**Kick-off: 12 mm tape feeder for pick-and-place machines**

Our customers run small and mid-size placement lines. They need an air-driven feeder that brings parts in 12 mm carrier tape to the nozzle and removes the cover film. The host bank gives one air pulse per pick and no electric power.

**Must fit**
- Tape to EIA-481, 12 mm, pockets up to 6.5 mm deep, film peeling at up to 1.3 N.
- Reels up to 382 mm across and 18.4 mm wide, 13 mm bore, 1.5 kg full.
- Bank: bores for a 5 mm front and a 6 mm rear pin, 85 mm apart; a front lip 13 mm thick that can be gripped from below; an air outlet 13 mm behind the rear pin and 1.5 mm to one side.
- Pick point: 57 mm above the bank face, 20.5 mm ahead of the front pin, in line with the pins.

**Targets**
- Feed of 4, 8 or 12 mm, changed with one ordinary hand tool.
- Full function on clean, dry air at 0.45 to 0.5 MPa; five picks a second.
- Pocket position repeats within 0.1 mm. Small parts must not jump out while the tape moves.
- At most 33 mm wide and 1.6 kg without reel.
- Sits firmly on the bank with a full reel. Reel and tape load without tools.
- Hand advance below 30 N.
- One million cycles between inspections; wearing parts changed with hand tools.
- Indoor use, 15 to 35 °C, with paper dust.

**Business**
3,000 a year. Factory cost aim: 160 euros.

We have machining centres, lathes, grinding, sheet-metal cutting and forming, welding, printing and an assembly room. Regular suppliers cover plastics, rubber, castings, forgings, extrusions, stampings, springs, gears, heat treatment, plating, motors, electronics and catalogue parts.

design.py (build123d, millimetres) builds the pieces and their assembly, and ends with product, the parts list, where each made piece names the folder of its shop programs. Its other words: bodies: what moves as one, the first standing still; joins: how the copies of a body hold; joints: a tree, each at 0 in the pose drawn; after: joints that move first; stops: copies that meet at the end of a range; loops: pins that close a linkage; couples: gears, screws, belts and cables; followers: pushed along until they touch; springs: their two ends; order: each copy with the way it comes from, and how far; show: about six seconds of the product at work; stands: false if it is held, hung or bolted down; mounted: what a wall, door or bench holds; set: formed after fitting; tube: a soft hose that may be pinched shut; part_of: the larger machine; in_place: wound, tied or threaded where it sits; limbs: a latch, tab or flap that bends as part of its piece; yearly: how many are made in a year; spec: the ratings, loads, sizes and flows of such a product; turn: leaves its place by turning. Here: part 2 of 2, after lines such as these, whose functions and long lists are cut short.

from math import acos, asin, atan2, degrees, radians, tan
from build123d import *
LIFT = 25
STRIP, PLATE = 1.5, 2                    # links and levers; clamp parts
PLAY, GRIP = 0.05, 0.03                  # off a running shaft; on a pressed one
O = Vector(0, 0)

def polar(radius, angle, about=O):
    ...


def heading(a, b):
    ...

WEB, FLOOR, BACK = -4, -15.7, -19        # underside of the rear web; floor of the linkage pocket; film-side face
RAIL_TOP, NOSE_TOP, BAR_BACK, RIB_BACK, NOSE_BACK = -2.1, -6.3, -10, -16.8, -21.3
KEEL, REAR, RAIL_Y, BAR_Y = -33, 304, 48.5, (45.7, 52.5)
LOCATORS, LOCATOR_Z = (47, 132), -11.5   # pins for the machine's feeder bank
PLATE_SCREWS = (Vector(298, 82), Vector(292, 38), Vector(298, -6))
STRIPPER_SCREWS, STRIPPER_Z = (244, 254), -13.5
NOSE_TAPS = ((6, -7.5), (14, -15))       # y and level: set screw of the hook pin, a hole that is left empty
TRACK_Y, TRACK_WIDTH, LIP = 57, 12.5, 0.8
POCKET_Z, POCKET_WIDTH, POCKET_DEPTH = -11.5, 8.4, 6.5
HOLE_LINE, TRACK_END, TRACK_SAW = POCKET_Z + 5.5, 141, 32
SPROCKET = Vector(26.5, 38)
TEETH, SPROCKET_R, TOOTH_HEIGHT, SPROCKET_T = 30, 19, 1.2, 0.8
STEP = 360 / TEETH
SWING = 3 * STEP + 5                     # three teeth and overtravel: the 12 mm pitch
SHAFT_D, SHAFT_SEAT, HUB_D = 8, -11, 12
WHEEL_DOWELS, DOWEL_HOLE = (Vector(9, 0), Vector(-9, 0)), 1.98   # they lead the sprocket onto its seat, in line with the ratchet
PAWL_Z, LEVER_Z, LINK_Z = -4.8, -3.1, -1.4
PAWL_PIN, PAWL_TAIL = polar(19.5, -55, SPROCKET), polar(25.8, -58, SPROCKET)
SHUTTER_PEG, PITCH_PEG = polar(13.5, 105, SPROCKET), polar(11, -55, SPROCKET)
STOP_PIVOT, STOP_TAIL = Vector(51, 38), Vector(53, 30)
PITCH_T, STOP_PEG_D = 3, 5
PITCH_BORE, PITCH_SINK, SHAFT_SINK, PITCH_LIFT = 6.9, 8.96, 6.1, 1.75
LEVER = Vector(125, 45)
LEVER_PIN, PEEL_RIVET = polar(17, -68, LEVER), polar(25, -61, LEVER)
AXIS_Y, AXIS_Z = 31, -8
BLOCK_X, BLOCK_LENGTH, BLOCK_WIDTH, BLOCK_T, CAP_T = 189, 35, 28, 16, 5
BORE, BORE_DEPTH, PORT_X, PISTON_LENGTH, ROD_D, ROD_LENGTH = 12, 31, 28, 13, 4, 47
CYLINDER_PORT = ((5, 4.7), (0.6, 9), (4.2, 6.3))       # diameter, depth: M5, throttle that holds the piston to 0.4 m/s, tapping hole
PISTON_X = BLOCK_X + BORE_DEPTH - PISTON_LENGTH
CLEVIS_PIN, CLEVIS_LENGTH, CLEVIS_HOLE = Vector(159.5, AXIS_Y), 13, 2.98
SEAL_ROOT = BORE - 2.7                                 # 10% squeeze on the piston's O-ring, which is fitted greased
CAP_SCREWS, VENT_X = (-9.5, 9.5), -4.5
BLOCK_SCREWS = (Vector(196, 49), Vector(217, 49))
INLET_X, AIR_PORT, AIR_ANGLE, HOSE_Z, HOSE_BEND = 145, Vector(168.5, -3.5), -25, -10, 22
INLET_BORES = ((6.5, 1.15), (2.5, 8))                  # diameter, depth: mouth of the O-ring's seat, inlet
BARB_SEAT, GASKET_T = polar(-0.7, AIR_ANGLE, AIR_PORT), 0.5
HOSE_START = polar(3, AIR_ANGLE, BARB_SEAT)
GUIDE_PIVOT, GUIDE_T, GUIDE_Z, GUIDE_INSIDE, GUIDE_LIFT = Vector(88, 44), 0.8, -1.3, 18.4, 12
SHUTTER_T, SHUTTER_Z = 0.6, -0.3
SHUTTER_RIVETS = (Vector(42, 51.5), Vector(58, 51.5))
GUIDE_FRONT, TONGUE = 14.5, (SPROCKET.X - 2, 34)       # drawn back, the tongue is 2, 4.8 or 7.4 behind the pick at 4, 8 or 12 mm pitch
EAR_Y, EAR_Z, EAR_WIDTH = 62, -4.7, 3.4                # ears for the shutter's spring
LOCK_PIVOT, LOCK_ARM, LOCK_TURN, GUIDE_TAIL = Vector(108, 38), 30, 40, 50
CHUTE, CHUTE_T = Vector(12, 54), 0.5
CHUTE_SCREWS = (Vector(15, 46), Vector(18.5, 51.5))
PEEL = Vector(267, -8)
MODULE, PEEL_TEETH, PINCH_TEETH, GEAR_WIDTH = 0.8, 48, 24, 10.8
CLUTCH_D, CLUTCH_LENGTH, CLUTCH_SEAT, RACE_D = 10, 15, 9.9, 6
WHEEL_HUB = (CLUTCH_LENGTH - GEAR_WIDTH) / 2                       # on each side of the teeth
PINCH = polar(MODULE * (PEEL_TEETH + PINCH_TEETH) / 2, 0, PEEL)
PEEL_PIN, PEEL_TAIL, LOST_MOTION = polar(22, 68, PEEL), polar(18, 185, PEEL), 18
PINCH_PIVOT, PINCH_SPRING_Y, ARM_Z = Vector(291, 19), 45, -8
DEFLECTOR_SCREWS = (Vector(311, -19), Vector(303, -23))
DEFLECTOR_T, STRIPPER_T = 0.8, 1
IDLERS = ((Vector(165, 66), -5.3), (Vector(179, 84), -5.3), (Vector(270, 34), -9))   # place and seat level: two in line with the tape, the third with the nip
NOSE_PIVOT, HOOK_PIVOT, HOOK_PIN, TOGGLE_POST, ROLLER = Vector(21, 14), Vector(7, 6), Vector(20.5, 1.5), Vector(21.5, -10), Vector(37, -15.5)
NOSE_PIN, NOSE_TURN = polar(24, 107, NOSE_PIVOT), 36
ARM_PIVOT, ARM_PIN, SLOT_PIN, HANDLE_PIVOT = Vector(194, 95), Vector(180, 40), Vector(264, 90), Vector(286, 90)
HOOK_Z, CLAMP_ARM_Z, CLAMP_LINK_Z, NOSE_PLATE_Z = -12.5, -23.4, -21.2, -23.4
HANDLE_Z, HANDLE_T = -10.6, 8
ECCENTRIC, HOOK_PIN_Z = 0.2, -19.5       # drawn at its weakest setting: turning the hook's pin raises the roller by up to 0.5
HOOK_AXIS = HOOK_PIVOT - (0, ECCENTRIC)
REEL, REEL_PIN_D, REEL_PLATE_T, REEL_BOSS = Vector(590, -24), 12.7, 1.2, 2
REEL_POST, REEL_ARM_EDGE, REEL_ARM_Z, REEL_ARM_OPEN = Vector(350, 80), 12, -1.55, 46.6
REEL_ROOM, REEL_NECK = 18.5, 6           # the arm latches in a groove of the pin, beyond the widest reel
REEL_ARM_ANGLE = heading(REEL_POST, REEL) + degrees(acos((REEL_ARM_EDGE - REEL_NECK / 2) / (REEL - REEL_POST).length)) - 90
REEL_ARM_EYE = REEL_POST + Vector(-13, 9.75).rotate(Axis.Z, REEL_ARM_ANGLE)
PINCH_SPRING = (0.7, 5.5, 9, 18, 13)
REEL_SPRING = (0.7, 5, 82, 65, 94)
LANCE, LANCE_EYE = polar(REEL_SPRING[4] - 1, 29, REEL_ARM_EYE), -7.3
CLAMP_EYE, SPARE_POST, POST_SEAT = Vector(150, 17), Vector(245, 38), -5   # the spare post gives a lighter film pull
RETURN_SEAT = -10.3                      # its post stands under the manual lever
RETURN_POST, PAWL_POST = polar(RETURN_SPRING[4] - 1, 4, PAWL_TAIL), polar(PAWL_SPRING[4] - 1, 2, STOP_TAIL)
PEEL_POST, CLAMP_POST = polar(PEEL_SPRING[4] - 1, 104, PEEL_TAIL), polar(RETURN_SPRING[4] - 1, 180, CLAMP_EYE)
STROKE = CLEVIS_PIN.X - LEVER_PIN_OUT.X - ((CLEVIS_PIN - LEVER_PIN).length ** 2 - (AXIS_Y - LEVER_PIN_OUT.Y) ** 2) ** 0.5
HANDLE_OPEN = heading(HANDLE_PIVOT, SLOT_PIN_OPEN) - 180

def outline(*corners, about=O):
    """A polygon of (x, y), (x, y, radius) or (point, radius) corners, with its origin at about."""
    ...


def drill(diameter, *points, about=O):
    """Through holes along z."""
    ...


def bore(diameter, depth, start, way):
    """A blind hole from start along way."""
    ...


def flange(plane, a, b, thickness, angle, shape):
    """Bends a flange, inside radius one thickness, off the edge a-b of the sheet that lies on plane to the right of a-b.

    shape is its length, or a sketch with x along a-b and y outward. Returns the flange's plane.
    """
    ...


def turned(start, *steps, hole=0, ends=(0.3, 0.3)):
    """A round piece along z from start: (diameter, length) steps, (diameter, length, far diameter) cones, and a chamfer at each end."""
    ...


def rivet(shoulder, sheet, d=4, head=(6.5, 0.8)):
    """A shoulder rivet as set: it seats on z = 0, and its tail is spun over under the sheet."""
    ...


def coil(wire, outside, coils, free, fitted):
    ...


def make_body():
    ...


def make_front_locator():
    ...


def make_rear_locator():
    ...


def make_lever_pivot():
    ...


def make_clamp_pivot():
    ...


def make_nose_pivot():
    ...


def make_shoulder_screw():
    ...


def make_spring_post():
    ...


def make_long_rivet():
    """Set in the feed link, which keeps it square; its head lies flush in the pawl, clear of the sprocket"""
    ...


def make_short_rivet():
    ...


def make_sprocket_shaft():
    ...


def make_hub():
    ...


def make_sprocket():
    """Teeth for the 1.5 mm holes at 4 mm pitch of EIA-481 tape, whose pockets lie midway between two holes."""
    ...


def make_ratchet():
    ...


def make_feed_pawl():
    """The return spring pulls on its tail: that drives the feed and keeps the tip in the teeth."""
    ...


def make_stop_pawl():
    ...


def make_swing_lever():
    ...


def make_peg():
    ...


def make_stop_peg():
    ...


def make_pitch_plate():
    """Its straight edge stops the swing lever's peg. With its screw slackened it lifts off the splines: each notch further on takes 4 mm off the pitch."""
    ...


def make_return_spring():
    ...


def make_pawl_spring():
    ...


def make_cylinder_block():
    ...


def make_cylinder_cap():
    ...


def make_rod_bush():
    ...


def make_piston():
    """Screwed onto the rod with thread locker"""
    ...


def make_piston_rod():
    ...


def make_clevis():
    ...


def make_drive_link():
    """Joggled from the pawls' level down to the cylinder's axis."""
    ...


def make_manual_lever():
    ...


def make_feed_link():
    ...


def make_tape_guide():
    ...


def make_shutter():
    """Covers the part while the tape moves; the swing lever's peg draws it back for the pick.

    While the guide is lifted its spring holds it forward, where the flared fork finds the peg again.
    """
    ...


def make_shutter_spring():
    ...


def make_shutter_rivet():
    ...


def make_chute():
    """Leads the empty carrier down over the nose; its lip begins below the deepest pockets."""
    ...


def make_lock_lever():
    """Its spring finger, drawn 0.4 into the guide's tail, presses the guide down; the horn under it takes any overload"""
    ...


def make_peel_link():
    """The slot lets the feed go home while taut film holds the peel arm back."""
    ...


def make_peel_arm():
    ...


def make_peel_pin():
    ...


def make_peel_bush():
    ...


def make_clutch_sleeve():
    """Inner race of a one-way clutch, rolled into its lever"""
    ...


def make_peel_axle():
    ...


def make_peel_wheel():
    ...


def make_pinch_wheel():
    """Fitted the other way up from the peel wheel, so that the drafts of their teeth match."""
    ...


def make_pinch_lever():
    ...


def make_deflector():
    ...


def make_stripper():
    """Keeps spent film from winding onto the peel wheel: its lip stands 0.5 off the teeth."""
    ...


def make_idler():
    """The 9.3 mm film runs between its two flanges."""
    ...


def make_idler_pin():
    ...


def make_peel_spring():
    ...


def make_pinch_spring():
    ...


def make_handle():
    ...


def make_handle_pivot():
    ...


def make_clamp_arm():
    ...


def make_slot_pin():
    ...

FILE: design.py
def make_clamp_link():
    with BuildPart() as link:
        extrude(outline((NOSE_PIN + (-4, 4), 3.9), (NOSE_PIN + (-4, -4), 3.9), (28, 33, 5), (44, 21.5, 8), (145, 21.5, 1), (147.5, 14, 2), (154, 14, 2.5), (158, 24, 4),
                        (ARM_PIN + (6, -0.5), 3.9), (ARM_PIN + (0.5, 6), 3.9), (151, 28.5, 6), (46, 28.5, 5), (30, 41, 8), about=NOSE_PIN), STRIP)
        drill(3, NOSE_PIN, ARM_PIN, about=NOSE_PIN)
        drill(2, CLAMP_EYE, about=NOSE_PIN)
    return link.part


def make_clamp_rivet():
    return rivet(PLATE + 0.3, STRIP)


def make_nose_plate():
    with BuildPart() as plate:
        extrude(outline((-15, 33, 5), (20, -18.5, 5), (29, -10, 5), (30, 18, 10), (22, 32, 10), (20, 45, 4), (4, 49, 14), about=NOSE_PIVOT), PLATE)
        drill(6, O)
        drill(4, NOSE_PIN, TOGGLE_POST, about=NOSE_PIVOT)
    return plate.part


def make_toggle_post():
    return turned(-PLATE - 0.6, (5.5, 0.6), (4, PLATE), (7.5, 7), (4 - PLAY, 6.4), ends=(0, 0.3))


def make_toggle_link():
    with BuildPart() as link:
        extrude(outline((-4, 6, 3), (3.5, 5, 3), (9.5, -9, 4), (3, -17, 4), (-3.5, -14, 3)), STRIP)
        drill(4, HOOK_PIN, TOGGLE_POST, about=HOOK_PIN)
    return link.part


def make_hook():
    """The roller stands 0.8 proud of its jaw."""
    with BuildPart() as hook:
        extrude(outline((1.5, 11.2, 4.5), (1.5, 1, 4.5), (13, 0, 4), (17, -4, 3), (24.5, -4.5, 2.5), (23, -23, 8), (ROLLER.X + 3.2, -22, 5),
                        (ROLLER + (3.2, 3.2), 3.1), (32, ROLLER.Y + 3.2, 2), (31, 7, 6), about=HOOK_PIVOT), PLATE)
        drill(5, O)
        drill(4, HOOK_PIN, about=HOOK_PIVOT)
        drill(3, ROLLER, about=HOOK_PIVOT)
    return hook.part


def plain_hook_pin():
    return turned(HOOK_PIN_Z - HOOK_Z, (6 - PLAY, HOOK_Z - HOOK_PIN_Z + PLATE + 0.1), (4 - PLAY, 6))


def make_hook_pin():
    with BuildPart() as pin:
        add(plain_hook_pin())
        with BuildSketch(Plane.XY.offset(-0.2)):
            Circle(4)
            with Locations((0, ECCENTRIC)):
                Circle((5 - PLAY) / 2, mode=Mode.SUBTRACT)
        extrude(amount=2 * PLATE, mode=Mode.SUBTRACT)
        with Locations(pin.faces().sort_by(Axis.Z)[-1].center()):
            Box(5, 1, 1.8, mode=Mode.SUBTRACT)
    return pin.part


def make_link_pin():
    return turned(-1.6, (4 - PLAY, 0.9), (3.2, 0.7), (4 - PLAY, 2 * STRIP + PLATE + 0.4), (6.5, 0.8), ends=(0.2, 0.3))


def make_roller():
    return turned(0, (8, 5), hole=4)


def make_roller_rivet():
    return rivet(5.3, PLATE, head=(7.5, 0.8))


# ---- Reel holder

REEL_RIBS = ((Vector(362, -34), Vector(545, -31)), (Vector(455, 118), Vector(552, 20)))
RIB_WIDTH, RIB_HEIGHT, REEL_BOSS_D, LANCE_SIZE = 6, 0.8, 28, (9, 10.5)


def reel_sheet():
    """The reel plate's outline, holes and folded edges."""
    t = REEL_PLATE_T
    folds = (((355, -73), (295, -18), 4.5), ((378, 160), (515, 170), 22), ((367, 133), (372, 156), 20), ((293, 98), (355, 122), 5))
    with BuildPart() as sheet:
        extrude(outline((285, 95), (285, 22), (291, 12), (291, -14), (295, -18), (355, -73), (364, -68), (REEL + (40, -28), 27), (523, 166), (515, 170), (378, 160), (372, 156), (367, 133), (366, 126),
                        (355, 122), (293, 98), about=REEL), t)
        for a, b, depth in folds:
            flange(Plane.XY, Vector(a) - REEL, Vector(b) - REEL, t, -90, depth)
        drill(3.4, *PLATE_SCREWS, about=REEL)
        drill(4.5, O)
        drill(5, REEL_POST, about=REEL)
    return sheet.part


def make_reel_plate():
    t = REEL_PLATE_T
    with BuildPart() as plate:
        add(reel_sheet())
        for level, mode in ((0, Mode.ADD), (t, Mode.SUBTRACT)):
            with BuildSketch(Plane.XY.offset(level)):
                for a, b in REEL_RIBS:
                    SlotCenterPoint((a + b) / 2 - REEL, b - REEL, RIB_WIDTH + 2 * RIB_HEIGHT)
            extrude(amount=-RIB_HEIGHT, taper=45, mode=mode)
            with BuildSketch(Plane.XY.offset(level)):
                Circle(REEL_BOSS_D / 2 + REEL_BOSS)
            extrude(amount=-REEL_BOSS, taper=45, mode=mode)
        drill(4.5, O)
        width, length = LANCE_SIZE   # lanced tab for the arm's spring
        with Locations(Pos(LANCE - REEL) * Rot(0, 0, heading(REEL_ARM_EYE, LANCE))):
            Box(length, width, 4 * t, align=(Align.MIN, Align.CENTER, Align.CENTER), mode=Mode.SUBTRACT)
            with Locations((0, 0, t / 2)):
                Box(t, width, length, align=(Align.CENTER, Align.CENTER, Align.MAX))
        toward = (LANCE - REEL_ARM_EYE).normalized()
        bore(2.5, 2 * t, LANCE - REEL - toward * t + (0, 0, LANCE_EYE), toward)
    return plate.part


def make_reel_pin():
    with BuildPart() as pin:
        add(turned(0, (REEL_PIN_D, REEL_ROOM - 0.5), (REEL_PIN_D, 0.5, REEL_PIN_D - 1), (REEL_NECK, STRIP + 0.5), (REEL_PIN_D - 2, 1, REEL_PIN_D), (REEL_PIN_D, 1.5), ends=(0.3, 1)))
        bore(4, 9, O, (0, 0, 1))
    return pin.part


def make_reel_arm():
    """Lies over the reel, sprung into the groove of the reel pin. Its web ends above the tape from the fullest reel"""
    reach, depth = (REEL - REEL_POST).length + 6, REEL_ARM_Z + REEL_BOSS + REEL_ROOM + 0.25 - 2 * STRIP
    with BuildPart() as arm:
        extrude(outline((-16, 7.5), (-9, -10, 7), (51, -2, 5), (55, 5.5, 1), (12, 7.5)), STRIP)
        web = flange(Plane.XY, (-16, 7.5), (12, 7.5), STRIP, -90, depth)
        flange(web, (0, depth), (28, depth), STRIP, 90, outline((0, 0), (28, 0), (28, 1, 0.4), (37, 1), (47, 0), (reach + 16, 0, 2), (reach + 16, 12, 4), (0, 16, 3)))
        bore(2.5, 3, (-13, 8, LANCE_EYE - REEL_ARM_Z), (0, 1, 0))
        drill(6, O)
    return arm.part


def make_reel_post():
    """Its long head leads the tape from the largest reels"""
    return rivet(STRIP + 0.1, REEL_PLATE_T, d=6, head=(11.5, 15))


def make_reel_spring():
    return coil(*REEL_SPRING)



def screw(d, length, head_d, head_h, dome, key=0):
    with BuildPart() as piece:
        add(turned(-length, (d, length), (head_d, head_h), ends=(0.3, 0)))
        fillet(piece.edges().sort_by(Axis.Z)[-1], dome)
        with BuildSketch(Plane.XY.offset(head_h)):
            if key:
                RegularPolygon(key / 2, 6, major_radius=False)
            else:
                Rectangle(d, 0.6)
                Rectangle(0.6, d)
        extrude(amount=-head_h / 2, mode=Mode.SUBTRACT)
    return piece.part


def make_pitch_screw():
    with BuildPart() as piece:
        with BuildSketch(Plane.XZ):
            Polygon((0, -8), (2, -8), (2, -2.48), (4.48, 0), (0, 0), align=None)
        revolve(axis=Axis.Z)
        with BuildSketch():
            RegularPolygon(1.25, 6, major_radius=False)
        extrude(amount=-1.6, mode=Mode.SUBTRACT)
    return piece.part


def hexagon(across, height, hole):
    with BuildPart() as piece:
        with BuildSketch():
            RegularPolygon(across / 2, 6, major_radius=False, rotation=30)
        extrude(amount=height)
        drill(hole, O)
    return piece.part


def make_barb():
    with BuildPart() as barb:
        add(turned(-3.5, (5, 3.5 + GASKET_T), (2.8, 7.5), hole=1.8))
        add(Pos(0, 0, GASKET_T) * hexagon(7, 3 - GASKET_T, 1.8))
    return barb.part


def make_hose():
    end = Vector(BLOCK_X + PORT_X, AXIS_Y - BLOCK_WIDTH / 2 - 3) - HOSE_START
    way = polar(1, AIR_ANGLE)
    with BuildPart() as hose:
        with BuildLine():
            FilletPolyline(O, way * end.X / way.X, end, radius=HOSE_BEND)
        with BuildSketch(Plane(origin=O, z_dir=way)):
            Circle(2)
            Circle(1.25, mode=Mode.SUBTRACT)
        sweep()
    return hose.part


def o_ring(inside, cord):
    return Part() + Torus((inside + cord) / 2, cord / 2)


# ---- Assembly

UP, DOWN, FORE, AFT, OVER, UNDER = (0, 0, 1), (0, 0, -1), (0, -1, 0), (0, 1, 0), (-1, 0, 0), (1, 0, 0)
TURNS = {UP: Rot(0, 0, 0), DOWN: Rot(180, 0, 0), AFT: Rot(0, 90, 0), FORE: Rot(0, -90, 0), OVER: Rot(-90, 0, 0), UNDER: Rot(90, 0, 0)}


def xyz(place, level):
    x, y, *_ = place
    return [-y, x, level + LIFT]


def at(place, level, way=UP, turn=0):
    return Pos(*xyz(place, level)) * Rot(0, 0, 90 + turn) * TURNS[way]


def between(a, b):
    """The place of a spring that runs from a toward b."""
    way = Vector(b) - Vector(a)
    return Plane(origin=a, x_dir=way.cross(Vector(UP)), z_dir=way).location


SPRINGS = {
    "Return spring-1": (("feed pawl", xyz(PAWL_TAIL, PAWL_Z + STRIP / 2)), ("frame", xyz(RETURN_POST, RETURN_SEAT + 2.6))),
    "Return spring-2": (("clamp link", xyz(CLAMP_EYE, BACK - 2.6)), ("frame", xyz(CLAMP_POST, BACK - 2.6))),
    "Pawl spring-1": (("stop pawl", xyz(STOP_TAIL, PAWL_Z + STRIP / 2)), ("frame", xyz(PAWL_POST, PAWL_Z + STRIP / 2))),
    "Shutter spring-1": (("guide", xyz((GUIDE_FRONT - 1.5 * GUIDE_T, EAR_Y), EAR_Z)), ("shutter", xyz((TONGUE[1] + 1.5 * SHUTTER_T, EAR_Y), EAR_Z))),
    "Peel spring-1": (("peel arm", xyz(PEEL_TAIL, ARM_Z + STRIP / 2)), ("frame", xyz(PEEL_POST, ARM_Z + STRIP / 2))),
    "Pinch spring-1": (("frame", xyz((REAR - 1.5, PINCH_SPRING_Y), ARM_Z + STRIP / 2)), ("pinch lever", xyz((REAR - 1.5 + PINCH_SPRING[4], PINCH_SPRING_Y), ARM_Z + STRIP / 2))),
    "Reel spring-1": (("reel arm", xyz(REEL_ARM_EYE, LANCE_EYE)), ("frame", xyz(LANCE, LANCE_EYE))),
}
BARBS = (at(BARB_SEAT, HOSE_Z, AFT, AIR_ANGLE), at((BLOCK_X + PORT_X, AXIS_Y - BLOCK_WIDTH / 2), HOSE_Z, UNDER))
LINK_PINS = ((HOOK_PIN, HOOK_Z - STRIP - 0.2), (LEVER_PIN, PAWL_Z - 0.3))
HOOKED = {copy: between(a[1], b[1]) for copy, (a, b) in SPRINGS.items()}

if __name__ == "__main__":
    post, shoulder_screw, link_pin, clamp_rivet = make_spring_post(), make_shoulder_screw(), make_link_pin(), make_clamp_rivet()
    lever_pivot, clamp_pivot, sleeve, toggle_link = make_lever_pivot(), make_clamp_pivot(), make_clutch_sleeve(), make_toggle_link()
    idler, idler_pin, shutter_rivet, barb, return_spring = make_idler(), make_idler_pin(), make_shutter_rivet(), make_barb(), make_return_spring()
    socket_screw, pan_screw = screw(3, 10, 5.5, 3, 0.3, key=2.5), screw(3, 5, 5.6, 2.4, 1.3)
    assembly = Compound(children=[
        at(O, 0) * make_body(),  # Body-1
        at((LOCATORS[0], 0), LOCATOR_Z, UNDER) * make_front_locator(),  # Front locator-1
        at((LOCATORS[1], 0), LOCATOR_Z, UNDER) * make_rear_locator(),  # Rear locator-1
        *[place * post for place in (at(RETURN_POST, RETURN_SEAT), at(PAWL_POST, NOSE_TOP), at(PEEL_POST, POST_SEAT, DOWN), at(CLAMP_POST, BACK, DOWN), at(SPARE_POST, POST_SEAT, DOWN))],  # Spring post
        at(SPROCKET, SHAFT_SEAT) * make_sprocket_shaft(),  # Sprocket shaft-1
        at(SPROCKET, SHAFT_SEAT + 0.05) * make_hub(),  # Hub-1
        at(SPROCKET, HOLE_LINE - SPROCKET_T / 2) * make_sprocket(),  # Sprocket-1
        at(SPROCKET, PAWL_Z) * make_ratchet(),  # Ratchet-1
        *[at(SPROCKET + place, PAWL_Z + STRIP - 6) * turned(0, (2, 6), ends=(0.2, 0.2)) for place in WHEEL_DOWELS],  # Wheel dowel
        at(SPROCKET, LEVER_Z) * make_swing_lever(),  # Swing lever-1
        at(SHUTTER_PEG, LEVER_Z + STRIP) * make_peg(),  # Peg-1
        at(PITCH_PEG, LEVER_Z + STRIP) * make_stop_peg(),  # Stop peg-1
        at(SPROCKET, LINK_Z) * make_pitch_plate(),  # Pitch plate-1
        at(SPROCKET, LINK_Z + PITCH_T) * make_pitch_screw(),  # Pitch screw-1
        at(PAWL_PIN, PAWL_Z) * make_feed_pawl(),  # Feed pawl-1
        at(STOP_PIVOT, PAWL_Z) * make_stop_pawl(),  # Stop pawl-1
        *[place * shoulder_screw for place in (at(STOP_PIVOT, PAWL_Z - 0.1, turn=25), at(GUIDE_PIVOT, RAIL_TOP), at(GUIDE_PIVOT, BACK, DOWN))],  # Shoulder screw
        at(PAWL_PIN, LINK_Z, DOWN) * make_long_rivet(),  # Long rivet-1
        at(PAWL_PIN, LINK_Z, turn=heading(PAWL_PIN, LEVER_PIN)) * make_feed_link(),  # Feed link-1
        at(LEVER, LEVER_Z) * make_manual_lever(),  # Manual lever-1
        *[place * lever_pivot for place in (at(LEVER, LEVER_Z - 0.1), at(PINCH_PIVOT, ARM_Z + STRIP + 0.1, DOWN))],  # Lever pivot
        at(LEVER_PIN, PAWL_Z, turn=heading(LEVER_PIN, CLEVIS_PIN)) * make_drive_link(),  # Drive link-1
        at((BLOCK_X, AXIS_Y), AXIS_Z) * make_cylinder_block(),  # Cylinder block-1
        at((BLOCK_X, AXIS_Y), AXIS_Z, FORE) * make_cylinder_cap(),  # Cylinder cap-1
        at((BLOCK_X - CAP_T, AXIS_Y), AXIS_Z, FORE) * make_rod_bush(),  # Rod bush-1
        *[at((BLOCK_X - CAP_T, AXIS_Y + y), AXIS_Z, FORE) * socket_screw for y in CAP_SCREWS],  # Cap screw
        *[at(place, BAR_BACK - 3, DOWN) * screw(3, 8, 5.5, 3, 0.3, key=2.5) for place in BLOCK_SCREWS],  # Block screw
        at((PISTON_X, AXIS_Y), AXIS_Z, AFT) * make_piston(),  # Piston-1
        at((PISTON_X + 4, AXIS_Y), AXIS_Z, AFT) * o_ring(SEAL_ROOT, 1.5),  # Piston seal-1
        at((PISTON_X + 5, AXIS_Y), AXIS_Z, FORE) * make_piston_rod(),  # Piston rod-1
        at(CLEVIS_PIN, AXIS_Z) * make_clevis(),  # Clevis-1
        at(CLEVIS_PIN, AXIS_Z - 4) * turned(0, (3, 8)),  # Clevis pin-1
        at(CLEVIS_PIN + (CLEVIS_LENGTH, 0), AXIS_Z, AFT) * hexagon(7, 2, ROD_D),  # Locknut-1
        *[place * barb for place in BARBS],  # Barb
        *[place * turned(0, (7.2, GASKET_T), hole=5, ends=(0, 0)) for place in BARBS],  # Gasket
        at(HOSE_START, HOSE_Z) * make_hose(),  # Hose-1
        at((INLET_X, INLET_BORES[0][1] - 0.75), HOSE_Z, UNDER) * o_ring(4, 1.5),  # Inlet seal-1
        at(GUIDE_PIVOT, GUIDE_Z) * make_tape_guide(),  # Tape guide-1
        at(SHUTTER_PEG, SHUTTER_Z) * make_shutter(),  # Shutter-1
        *[at(place, GUIDE_Z + GUIDE_T) * shutter_rivet for place in SHUTTER_RIVETS],  # Shutter rivet
        at(CHUTE, BACK - CHUTE_T) * make_chute(),  # Chute-1
        *[at(place, BACK - CHUTE_T, DOWN) * screw(2, 3, 4, 1.6, 0.9) for place in CHUTE_SCREWS],  # Chute screw
        at(LOCK_PIVOT, BACK - STRIP) * make_lock_lever(),  # Lock lever-1
        at(LOCK_PIVOT, BACK - STRIP - 0.1, DOWN) * turned(0, (12, 0.5), hole=6.4, ends=(0, 0)),  # Wave washer-1
        *[place * clamp_pivot for place in (at(LOCK_PIVOT, BACK, DOWN), at(ARM_PIVOT, CLAMP_ARM_Z + PLATE + 0.1, DOWN))],  # Clamp pivot
        at(PEEL_RIVET, LINK_Z) * make_peel_link(),  # Peel link-1
        at(PEEL_RIVET, LEVER_Z + STRIP) * make_short_rivet(),  # Short rivet-1
        at(PEEL, ARM_Z) * make_peel_arm(),  # Peel arm-1
        at(PEEL_PIN, ARM_Z + STRIP) * make_peel_pin(),  # Peel pin-1
        at(PEEL_PIN, LINK_Z - 0.05) * make_peel_bush(),  # Peel bush-1
        at(PEEL_PIN, LINK_Z + STRIP + 0.15) * turned(0, (6, 0.6), hole=2.3, ends=(0, 0)),  # Peel clip-1
        at(PEEL, ARM_Z + 2, DOWN) * make_peel_axle(),  # Peel axle-1
        *[at(place, ARM_Z, DOWN) * sleeve for place in (PEEL, PINCH)],  # Clutch sleeve
        *[at(place, ARM_Z - 0.1, DOWN) * turned(0, (CLUTCH_D, CLUTCH_LENGTH), hole=RACE_D + 0.03) for place in (PEEL, PINCH)],  # Clutch
        at(PEEL, ARM_Z - 0.1 - WHEEL_HUB - GEAR_WIDTH) * make_peel_wheel(),  # Peel wheel-1
        at(PINCH, ARM_Z - 0.1 - WHEEL_HUB, DOWN, turn=180 / PINCH_TEETH) * make_pinch_wheel(),  # Pinch wheel-1
        at(PINCH_PIVOT, ARM_Z) * make_pinch_lever(),  # Pinch lever-1
        at(DEFLECTOR_SCREWS[0], ARM_Z - DEFLECTOR_T) * make_deflector(),  # Deflector-1
        *[at(place, ARM_Z - DEFLECTOR_T, DOWN) * screw(2, 4, 4, 1.6, 0.9) for place in DEFLECTOR_SCREWS],  # Deflector screw
        *[at(place, ARM_Z + STRIP) * hexagon(4, 1.6, 2) for place in DEFLECTOR_SCREWS],  # Deflector nut
        at((STRIPPER_SCREWS[0], KEEL), STRIPPER_Z, UNDER) * make_stripper(),  # Stripper-1
        *[at((x, KEEL - STRIPPER_T), STRIPPER_Z, UNDER) * pan_screw for x in STRIPPER_SCREWS],  # Stripper screw
        *[at(place, seat - 0.15, DOWN) * idler for place, seat in IDLERS],  # Idler
        *[at(place, seat, DOWN) * idler_pin for place, seat in IDLERS],  # Idler pin
        at(HANDLE_PIVOT, HANDLE_Z) * make_handle(),  # Handle-1
        at(HANDLE_PIVOT, HANDLE_Z + HANDLE_T / 2 + 0.1, DOWN) * make_handle_pivot(),  # Handle pivot-1
        at(ARM_PIVOT, CLAMP_ARM_Z) * make_clamp_arm(),  # Clamp arm-1
        at(SLOT_PIN, CLAMP_ARM_Z + PLATE) * make_slot_pin(),  # Slot pin-1
        at(NOSE_PIN, CLAMP_LINK_Z) * make_clamp_link(),  # Clamp link-1
        *[at(place, CLAMP_LINK_Z, DOWN) * clamp_rivet for place in (NOSE_PIN, ARM_PIN)],  # Clamp rivet
        at(NOSE_PIVOT, NOSE_PLATE_Z) * make_nose_plate(),  # Nose plate-1
        at(NOSE_PIVOT, NOSE_BACK, DOWN) * make_nose_pivot(),  # Nose pivot-1
        at(TOGGLE_POST, NOSE_PLATE_Z + PLATE) * make_toggle_post(),  # Toggle post-1
        *[at(HOOK_PIN, level) * toggle_link for level in (HOOK_Z + PLATE + 0.1, HOOK_Z - STRIP - 0.1)],  # Toggle link
        *[at(place, level) * link_pin for place, level in LINK_PINS],  # Link pin
        *[at(place, level - 0.65) * turned(0, (7, 0.6), hole=3.2, ends=(0, 0)) for place, level in LINK_PINS],  # Link clip
        at(HOOK_PIVOT, HOOK_Z) * make_hook(),  # Hook-1
        at(HOOK_AXIS, HOOK_Z) * make_hook_pin(),  # Hook pin-1
        at((HOOK_AXIS.X - 6 + PLAY / 2, NOSE_TAPS[0][0]), NOSE_TAPS[0][1], FORE) * turned(-4, (3, 4)),  # Set screw-1
        at(ROLLER, HOOK_Z + PLATE + 0.15) * make_roller(),  # Roller-1
        at(ROLLER, HOOK_Z + PLATE) * make_roller_rivet(),  # Roller rivet-1
        at(REEL, 0) * make_reel_plate(),  # Reel plate-1
        *[at(place, REEL_PLATE_T) * screw(3, 5, 5.7, 1.65, 1.4, key=2) for place in PLATE_SCREWS],  # Plate screw
        at(REEL, -REEL_BOSS, DOWN) * make_reel_pin(),  # Reel pin-1
        at(REEL, REEL_PLATE_T - REEL_BOSS) * screw(4, 8, 7.6, 2.2, 1.9, key=2.5),  # Reel screw-1
        at(REEL_POST, REEL_ARM_Z, turn=REEL_ARM_ANGLE) * make_reel_arm(),  # Reel arm-1
        at(REEL_POST, 0, DOWN) * make_reel_post(),  # Reel post-1
        *[HOOKED[f"Return spring-{n}"] * return_spring for n in (1, 2)],  # Return spring
        HOOKED["Pawl spring-1"] * make_pawl_spring(),  # Pawl spring-1
        HOOKED["Shutter spring-1"] * make_shutter_spring(),  # Shutter spring-1
        HOOKED["Peel spring-1"] * make_peel_spring(),  # Peel spring-1
        HOOKED["Pinch spring-1"] * make_pinch_spring(),  # Pinch spring-1
        HOOKED["Reel spring-1"] * make_reel_spring(),  # Reel spring-1
    ])

STAINLESS, BAR, CASE = "stainless steel 304", "free-cutting steel 11SMnPb30", "case-hardening steel 16MnCr5"
MADE = (
    ("aluminium A380", "aluminium", "Body"),
    ("aluminium 6061-T6", "aluminium", "Cylinder block"),
    ("aluminium 6061-T6", "black anodised aluminium", "Cylinder cap"),
    ("PA6-GF30", "black plastic", "Handle"),
    ("acetal (POM)", "black plastic", "Peel wheel, Pinch wheel"),
    ("acetal (POM)", "white plastic", "Idler"),
    ("brass C360", "brass", "Rod bush, Piston"),
    ("phosphor bronze", "bronze", "Hub, Peel bush"),
    ("spring steel", "blackened steel", "Sprocket"),
    ("spring steel", "spring steel", "Return spring, Pawl spring, Shutter spring, Peel spring"),
    ("stainless spring steel 301", "stainless steel", "Lock lever, Pinch spring, Reel spring"),
    ("steel C45", "blackened steel", "Swing lever, Hook, Front locator, Rear locator"),
    ("steel DC01", "blackened steel", "Chute"),
    (CASE, "blackened steel", "Ratchet"),
    (CASE, "steel", "Feed pawl, Stop pawl, Clutch sleeve, Peg, Stop peg"),
    ("alloy steel 42CrMo4", "blackened steel", "Sprocket shaft"),
    ("alloy steel 42CrMo4", "nickel", "Nose plate, Nose pivot, Pitch plate"),   # bought quenched and tempered, 30 HRC
    (STAINLESS, "stainless steel", "Reel plate, Reel arm, Tape guide, Shutter, Manual lever, Feed link, Drive link, Peel link, Peel arm, Pinch lever, Deflector, "
                                   "Stripper, Clamp arm, Clamp link, Toggle link"),
    ("stainless steel 303", "stainless steel", "Roller, Piston rod"),
    ("cold-heading steel C10C", "nickel", "Long rivet, Short rivet, Clamp rivet, Shutter rivet, Roller rivet, Peel pin, Slot pin, Toggle post, Reel post"),
    (BAR, "nickel", "Lever pivot, Clamp pivot, Handle pivot, Peel axle, Hook pin, Link pin, Reel pin, Spring post, Idler pin, Shoulder screw, Clevis"))
BOUGHT = {"Wheel dowel": "ISO2338 2x6", "Clevis pin": "ISO2338 3x8", "Pitch screw": "ISO10642 M4x8",
          "Cap screw": "ISO4762 M3x10", "Block screw": "ISO4762 M3x8", "Locknut": "ISO4035 M4", "Piston seal": "ORING 9x1.5", "Inlet seal": "ORING 4x1.5",
          "Wave washer": "DIN137 M6", "Peel clip": "DIN6799 2.3", "Link clip": "DIN6799 3.2", "Deflector screw": "ISO7045 M2x4", "Stripper screw": "ISO7045 M3x5",
          "Deflector nut": "ISO4032 M2", "Chute screw": "ISO7045 M2x3", "Set screw": "ISO4026 M3x4", "Plate screw": "ISO7380 M3x5", "Reel screw": "ISO7380 M4x8"}


def copies(names):
    return [name if name[-1].isdigit() else name + "-1" for name in names.split(", ")]


def hinge(moves, place, level, on="frame", **more):
    return {"name": moves, "type": "hinge", "on": on, "moves": moves, "at": xyz(place, level), "axis": UP, **more}


def stop(joint, value, names):
    return {"joint": joint, "at": value, "between": copies(names)}


def loop(a, b, place, level, **more):
    return {"between": [a, b], "at": xyz(place, level), "axis": UP, **more}


def put(names, way=None, travel=30):
    return {"put": [names] if names[0] == "@" else copies(names), **({"from": way, "travel": travel} if way else {})}


def group(name, *steps):
    return {"group": name, "steps": steps}


def m3(male, start, end):
    return {"male": male, "d": 3, "pitch": 0.5, "from": start, "to": end}


def m4(male, start, end):
    return {**m3(male, start, end), "d": 4, "pitch": 0.7}


THREADS = {"Shoulder screw": [m3(True, (0, 0, -1), (0, 0, -5.5))], "Lever pivot": [m4(True, (0, 0, -1), (0, 0, -6))],
           "Peel axle": [m3(True, (0, 0, -0.6), (0, 0, -6.5))], "Idler pin": [m3(True, (0, 0, -0.6), (0, 0, -4))],
           "Body": [*[m3(False, place + (0, 0, top), place + (0, 0, end)) for place, top, end in (
                        (STOP_PIVOT, PAWL_Z - 0.1, PAWL_Z - 8.1), (GUIDE_PIVOT, RAIL_TOP, BACK), (PEEL, ARM_Z + 2, 0.6),
                        *[(place, seat, end) for (place, seat), end in zip(IDLERS, (-1.3, 0, -2))])],
                    *[m4(False, place + (0, 0, top), place + (0, 0, end)) for place, top, end in (
                        (LEVER, LEVER_Z - 0.1, BACK), (PINCH_PIVOT, ARM_Z + STRIP + 0.1, 0))]]}

product = {
    "name": "Pneumatic 12 mm tape feeder",
    "yearly": 3000,
    "part_of": "pick-and-place machine", "stands": False, "mounted": ["Body-1"],
    "pieces": {
        **{name: {"folder": name.lower().replace(" ", "_"), "material": material, "finish": finish,
                  "set": name.endswith(("rivet", "Peg", "Stop peg", "Peel pin", "Slot pin", "Toggle post", "Reel post", "sleeve")), "threads": THREADS.get(name, [])}
           for material, finish, names in MADE for name in names.split(", ")},
        **{name: {"bought": size, **({"finish": "zinc steel"} if size.startswith(("ISO7", "ISO10")) else {})} for name, size in BOUGHT.items()},
        "Clutch": {"bought": "drawn-cup one-way roller clutch with two radial bearings HFL0615-R, 6 x 10 x 15, knurled for plastics",
                   "material": "steel", "finish": "steel", "grams": 4},
        "Hose": {"bought": "polyurethane air hose 4 x 2.5, 1 MPa", "material": "rubber PU", "finish": "black rubber", "grams": 0.6, "tube": 4},
        "Gasket": {"bought": "M5 sealing washer 5 x 7.2 x 0.5", "material": "PA6", "finish": "white plastic", "grams": 0.01},
        "Barb": {"bought": "M5 barb fitting for 4 x 2.5 hose", "material": "brass", "finish": "nickel", "grams": 1.7,
                 "threads": [{"male": True, "d": 5, "pitch": 0.8, "from": [0, 0, 0], "to": [0, 0, -3.5]}]}},
    "bodies": {name: copies(names) for name, names in {
        "frame": "Body", "piston": "Piston, Piston seal, Piston rod, Locknut, Clevis, Clevis pin", "drive link": "Drive link, Link pin-2, Link clip-2",
        "manual lever": "Manual lever, Short rivet", "feed link": "Feed link, Long rivet", "swing lever": "Swing lever, Peg-1, Stop peg", "feed pawl": "Feed pawl",
        "stop pawl": "Stop pawl", "pitch plate": "Pitch plate", "pitch screw": "Pitch screw",
        "sprocket": "Hub, Sprocket, Ratchet, Wheel dowel-1, Wheel dowel-2", "guide": "Tape guide, Shutter rivet-1, Shutter rivet-2",
        "shutter": "Shutter", "lock lever": "Lock lever", "peel link": "Peel link", "peel bush": "Peel bush", "peel arm": "Peel arm, Peel pin, Peel clip, Clutch sleeve-1",
        "peel wheel": "Peel wheel, Clutch-1", "pinch wheel": "Pinch wheel, Clutch-2",
        "pinch lever": "Pinch lever, Clutch sleeve-2, Deflector, Deflector screw-1, Deflector screw-2, Deflector nut-1, Deflector nut-2",
        "idler 1": "Idler-1", "idler 2": "Idler-2", "idler 3": "Idler-3", "handle": "Handle", "clamp arm": "Clamp arm, Slot pin",
        "clamp link": "Clamp link, Clamp rivet-1, Clamp rivet-2", "nose plate": "Nose plate, Toggle post",
        "toggle": "Toggle link-1, Toggle link-2, Link pin-1, Link clip-1", "hook": "Hook, Roller rivet", "roller": "Roller", "reel arm": "Reel arm"}.items()},
    "joins": [[copy, *copies(base), how] for how, base, names in (
        ("press", "Body", "Front locator, Rear locator, Sprocket shaft, Clamp pivot-1, Clamp pivot-2, Nose pivot, Handle pivot, "
                          "Spring post-1, Spring post-2, Spring post-3, Spring post-4, Spring post-5, Inlet seal"),
        ("press", "Sprocket", "Hub, Wheel dowel-1, Wheel dowel-2"), ("press", "Ratchet", "Hub, Wheel dowel-1, Wheel dowel-2"), ("stake", "Swing lever", "Peg-1, Stop peg"),
        ("press", "Cylinder cap", "Rod bush"), ("press", "Clevis", "Clevis pin"), ("press", "Peel wheel", "Clutch-1"), ("press", "Pinch wheel", "Clutch-2"),
        ("glue", "Piston", "Piston rod"), ("glue", "Body", "Shoulder screw-1, Shoulder screw-2, Shoulder screw-3, "
                                                              "Lever pivot-1, Lever pivot-2, Peel axle, Idler pin-1, Idler pin-2, Idler pin-3"),   # thread locker
        ("press", "Hose", "Barb-1, Barb-2"), ("stake", "Feed link", "Long rivet"), ("stake", "Manual lever", "Short rivet"),
        ("stake", "Tape guide", "Shutter rivet-1, Shutter rivet-2"), ("stake", "Peel arm", "Peel pin, Clutch sleeve-1"), ("stake", "Pinch lever", "Clutch sleeve-2"),
        ("stake", "Clamp arm", "Slot pin"), ("stake", "Clamp link", "Clamp rivet-1, Clamp rivet-2"), ("stake", "Nose plate", "Toggle post"),
        ("stake", "Hook", "Roller rivet"), ("stake", "Reel plate", "Reel post")) for copy in copies(names)],
    "joints": [
        {"name": "piston", "type": "slide", "on": "frame", "moves": "piston", "at": xyz((BLOCK_X, AXIS_Y), AXIS_Z), "axis": FORE, "range": [0, STROKE],
         "after": {"guide": 0, "peel bush": 0}},
        hinge("drive link", CLEVIS_PIN, AXIS_Z, "piston"), hinge("manual lever", LEVER, LEVER_Z), hinge("feed link", LEVER_PIN, LINK_Z, "drive link"),
        hinge("swing lever", SPROCKET, LEVER_Z), hinge("feed pawl", PAWL_PIN, PAWL_Z + STRIP, "swing lever", range=[-12, 1]),
        hinge("stop pawl", STOP_PIVOT, PAWL_Z, range=[-8, 1]), hinge("sprocket", SPROCKET, HOLE_LINE),
        hinge("pitch screw", SPROCKET, LINK_Z, type="screw", pitch=0.7, range=[0, 9 * 360], comes_out=True),
        hinge("pitch plate", SPROCKET, LINK_Z, type="turn-slide", range={"slide": [0, PITCH_LIFT], "turn": [-23, 40]}, holds_by=copies("Pitch screw, Pitch plate"),
              after={"pitch screw": 360 * PITCH_LIFT / 0.7, "pitch plate.slide": PITCH_LIFT}),   # 0 feeds 12 mm, STEP 8 mm, 2 * STEP 4 mm
        hinge("lock lever", LOCK_PIVOT, BACK, range=[-LOCK_TURN, 0], holds_by=copies("Wave washer, Lock lever")),
        hinge("guide", GUIDE_PIVOT, GUIDE_Z, range=[-GUIDE_LIFT, 0], after={"lock lever": -LOCK_TURN, "piston": 0, "peel bush": 0}, holds_by="hand"),
        {"name": "shutter", "type": "slide", "on": "guide", "moves": "shutter", "at": xyz(SHUTTER_RIVETS[0], SHUTTER_Z), "axis": AFT, "range": [-0.5, 10]},
        hinge("peel link", PEEL_RIVET, LINK_Z, "manual lever"),
        {"name": "peel bush", "type": "slide", "on": "peel link", "moves": "peel bush", "at": xyz(PEEL_PIN, LINK_Z + 0.75), "axis": FORE, "range": [0, LOST_MOTION],
         "after": {"guide": 0, "piston": 0}},   # taut film moves it along the slot at any point of the stroke
        hinge("peel arm", PEEL, ARM_Z), hinge("peel wheel", PEEL, ARM_Z - 6),
        hinge("pinch lever", PINCH_PIVOT, ARM_Z, range=[0, 9]), hinge("pinch wheel", PINCH, ARM_Z - 6, "pinch lever"),   # the lever opens until its spring is all but solid
        *[hinge(f"idler {n}", place, seat - 6) for n, (place, seat) in enumerate(IDLERS, 1)],
        hinge("handle", HANDLE_PIVOT, HANDLE_Z, range=[HANDLE_OPEN, 0]), hinge("clamp arm", ARM_PIVOT, CLAMP_ARM_Z),
        hinge("clamp link", ARM_PIN, CLAMP_ARM_Z, "clamp arm"), hinge("nose plate", NOSE_PIVOT, NOSE_PLATE_Z), hinge("hook", HOOK_PIVOT, HOOK_Z),
        hinge("toggle", HOOK_PIN, HOOK_Z, "hook"), hinge("roller", ROLLER, HOOK_Z + 4, "hook"), hinge("reel arm", REEL_POST, REEL_ARM_Z, range=[0, REEL_ARM_OPEN])],
    "stops": [stop("piston", 0, "Piston, Cylinder block"), stop("piston", STROKE, "Stop peg, Pitch plate"), stop("lock lever", 0, "Lock lever, Body"),
              stop("lock lever", -LOCK_TURN, "Lock lever, Body"), stop("guide", 0, "Tape guide, Body"), stop("guide", -GUIDE_LIFT, "Tape guide, Body"),
              stop("handle", 0, "Handle, Body"), stop("handle", HANDLE_OPEN, "Handle, Body"), stop("reel arm", 0, "Reel arm, Reel pin"),
              stop("reel arm", REEL_ARM_OPEN, "Reel arm, Reel plate"), stop("peel bush", 0, "Peel bush, Peel link"), stop("peel bush", LOST_MOTION, "Peel bush, Peel link")],
    "loops": [loop("drive link", "manual lever", LEVER_PIN, LEVER_Z), loop("feed link", "swing lever", PAWL_PIN, LEVER_Z),
              loop("peel bush", "peel arm", PEEL_PIN, LINK_Z),
              loop("shutter", "swing lever", SHUTTER_PEG, SHUTTER_Z, type="slot", along=OVER),   # an open fork, which leaves its peg when the guide is lifted
              loop("handle", "clamp arm", SLOT_PIN, HANDLE_Z, type="slot", along=AFT),
              loop("clamp link", "nose plate", NOSE_PIN, NOSE_PLATE_Z), loop("toggle", "nose plate", TOGGLE_POST, HOOK_Z)],
    "limbs": [{"name": "lock finger", "of": "Lock lever-1", "box": [[-5, 9.5, -1], [10, 16, 3]], "at": xyz(LOCK_PIVOT + (10, 13.7), BACK - STRIP / 2), "axis": UP, "range": [0, 4]}],
    "couples": [{"follows": "pinch wheel", "drive": "peel wheel", "ratio": -PEEL_TEETH / PINCH_TEETH, "between": copies("Pinch wheel, Peel wheel")}],
    "followers": [{"joint": "feed pawl", "between": copies("Feed pawl, Ratchet"), "toward": 1}, {"joint": "stop pawl", "between": copies("Stop pawl, Ratchet"), "toward": 1},
                  {"joint": "lock finger", "between": copies("Lock lever, Tape guide"), "toward": -1}],
    "springs": [{"copy": copy, "from": a, "to": b} for copy, (a, b) in SPRINGS.items()],
    "order": [
        put("Body"), put("Front locator, Rear locator", UNDER), put("Spring post-1, Spring post-2", UP), put("Spring post-3, Spring post-4, Spring post-5", DOWN),
        group("wheel", put("Hub"), put("Ratchet", UP), put("Wheel dowel-1, Wheel dowel-2", UP), put("Sprocket", DOWN)), put("Sprocket shaft", UP), put("@wheel", UP),
        group("piston", put("Piston"), {"put": ["Piston seal-1"], "in_place": "opened"}, put("Piston rod", FORE)),
        group("cylinder", put("Cylinder block"), put("@piston", FORE, 40), put("Cylinder cap", FORE), put("Rod bush", FORE), put("Cap screw-1, Cap screw-2", FORE),
              put("Locknut", FORE), put("Clevis", FORE), put("Gasket-2", UNDER), put("Barb-2", UNDER)),
        put("@cylinder", DOWN), put("Block screw-1, Block screw-2", DOWN),
        {"put": ["Drive link-1"], "path": [Vector(FORE) * 8, Vector(UP) * 30]}, put("Clevis pin", UP), put("Return spring-1, Pawl spring", UP),
        group("linkage", put("Swing lever"), put("Peg-1, Stop peg", UP), put("Feed pawl", DOWN), put("Feed link", UP), put("Long rivet", DOWN), put("Manual lever", DOWN),
              put("Peel link", UP), put("Short rivet", UP)),
        put("@linkage", UP), put("Lever pivot-1, Link pin-2", UP), put("Link clip-2", FORE, 8),
        put("Pitch plate", UP), put("Pitch screw", UP), put("Stop pawl", UP), put("Shoulder screw-1", UP),
        *[put(name, tuple(polar(1, 90 + AIR_ANGLE)), 10) for name in ("Gasket-1", "Barb-1")], {"put": ["Hose-1"], "in_place": "threaded"}, put("Inlet seal", UNDER, 5),
        group("peel", put("Peel wheel"), put("Clutch-1", UP), put("Clutch sleeve-1", DOWN), put("Peel arm", UP), put("Peel pin", UP)),
        put("Peel spring", DOWN), put("@peel", DOWN), put("Peel axle", DOWN), put("Peel bush", UP), put("Peel clip", FORE, 8),
        group("pinch", put("Pinch wheel"), put("Clutch-2", UP), put("Clutch sleeve-2", DOWN), put("Pinch lever", UP), put("Deflector", DOWN),
              put("Deflector screw-1, Deflector screw-2", DOWN), put("Deflector nut-1, Deflector nut-2", UP)),
        put("@pinch", AFT, 40), put("Lever pivot-2", DOWN), put("Stripper", UNDER), put("Stripper screw-1, Stripper screw-2", UNDER),
        put("Idler-1, Idler-2, Idler-3", DOWN), put("Idler pin-1, Idler pin-2, Idler pin-3", DOWN), put("Chute", DOWN), put("Chute screw-1, Chute screw-2", DOWN),
        group("guide", put("Tape guide"), put("Shutter", UP), put("Shutter rivet-1, Shutter rivet-2", UP), put("Shutter spring", OVER)), put("@guide", OVER),

        put("Shoulder screw-2", UP), put("Shoulder screw-3", DOWN), put("Lock lever", DOWN), put("Wave washer", DOWN), put("Clamp pivot-1", DOWN),
        group("hook", put("Hook"), put("Roller", UP), put("Roller rivet", UP), put("Toggle link-1", UP), put("Toggle link-2", DOWN), put("Link pin-1", UP),
              put("Link clip-1", FORE, 10)),
        put("@hook", UNDER), put("Hook pin", DOWN), put("Set screw", FORE), put("Handle", DOWN), put("Handle pivot", DOWN),
        group("clamp", put("Clamp link"), put("Clamp arm, Nose plate", DOWN), put("Clamp rivet-1, Clamp rivet-2", DOWN), put("Slot pin, Toggle post", UP)),
        put("@clamp", DOWN), put("Nose pivot, Clamp pivot-2", DOWN),
        group("holder", put("Reel plate"), put("Reel arm", DOWN), put("Reel post", DOWN), put("Reel pin", UNDER), put("Reel screw", UP)),
        put("@holder", UP), put("Plate screw-1, Plate screw-2, Plate screw-3", UP),
        put("Return spring-2, Pinch spring, Reel spring", DOWN)],
    "spec": {"bar": 5, "range_c": [15, 35], "grams": 1400,
             "mates": [["Body-1", "tape track 12", xyz((125, TRACK_Y), WEB - TRACK_WIDTH / 2), OVER], ["Reel pin-1", "reel arbor", xyz(REEL, -REEL_BOSS), DOWN]],
             "work": [{"drive": "piston", "by": "fluid", "out": "swing lever", "travel": SWING, "rated": 51}],   # the bore's force at 4.5 bar
             "loads": [{"in": "Cylinder block-1", "bar": 5}, {"on": "Reel pin-1", "newtons": 15, "way": UNDER, "at": xyz(REEL, POCKET_Z)},   # a full reel
                       {"on": "Roller-1", "newtons": 130, "way": UNDER, "at": xyz(ROLLER + (0, 4), HOOK_Z + PLATE + 2.5)}],   # the clamp's grip on the bank
             "flows": [{"of": "air", "bar": 5, "in": xyz((INLET_X, 2), HOSE_Z), "out": xyz((BLOCK_X + PORT_X, AXIS_Y - BORE / 2 + 1), HOSE_Z), "bore": CYLINDER_PORT[1][0]}]},
    "show": [{"move": {"handle": HANDLE_OPEN, "lock lever": -LOCK_TURN}, "seconds": 0.7}, {"move": {"guide": -GUIDE_LIFT}, "seconds": 0.5},
             {"move": {"guide": 0}, "seconds": 0.5}, {"move": {"handle": 0, "lock lever": 0}, "seconds": 0.7},
             *[step for n in (1, 2, 3) for step in ({"move": {"piston": STROKE, "guide": 0, "peel bush": 0}, "seconds": 0.6},
                                                    {"move": {"piston": 0, "guide": 0, "peel bush": 0, "sprocket": 3 * STEP * n, "peel wheel": -3 * STEP * n}, "seconds": 0.8})]],
}
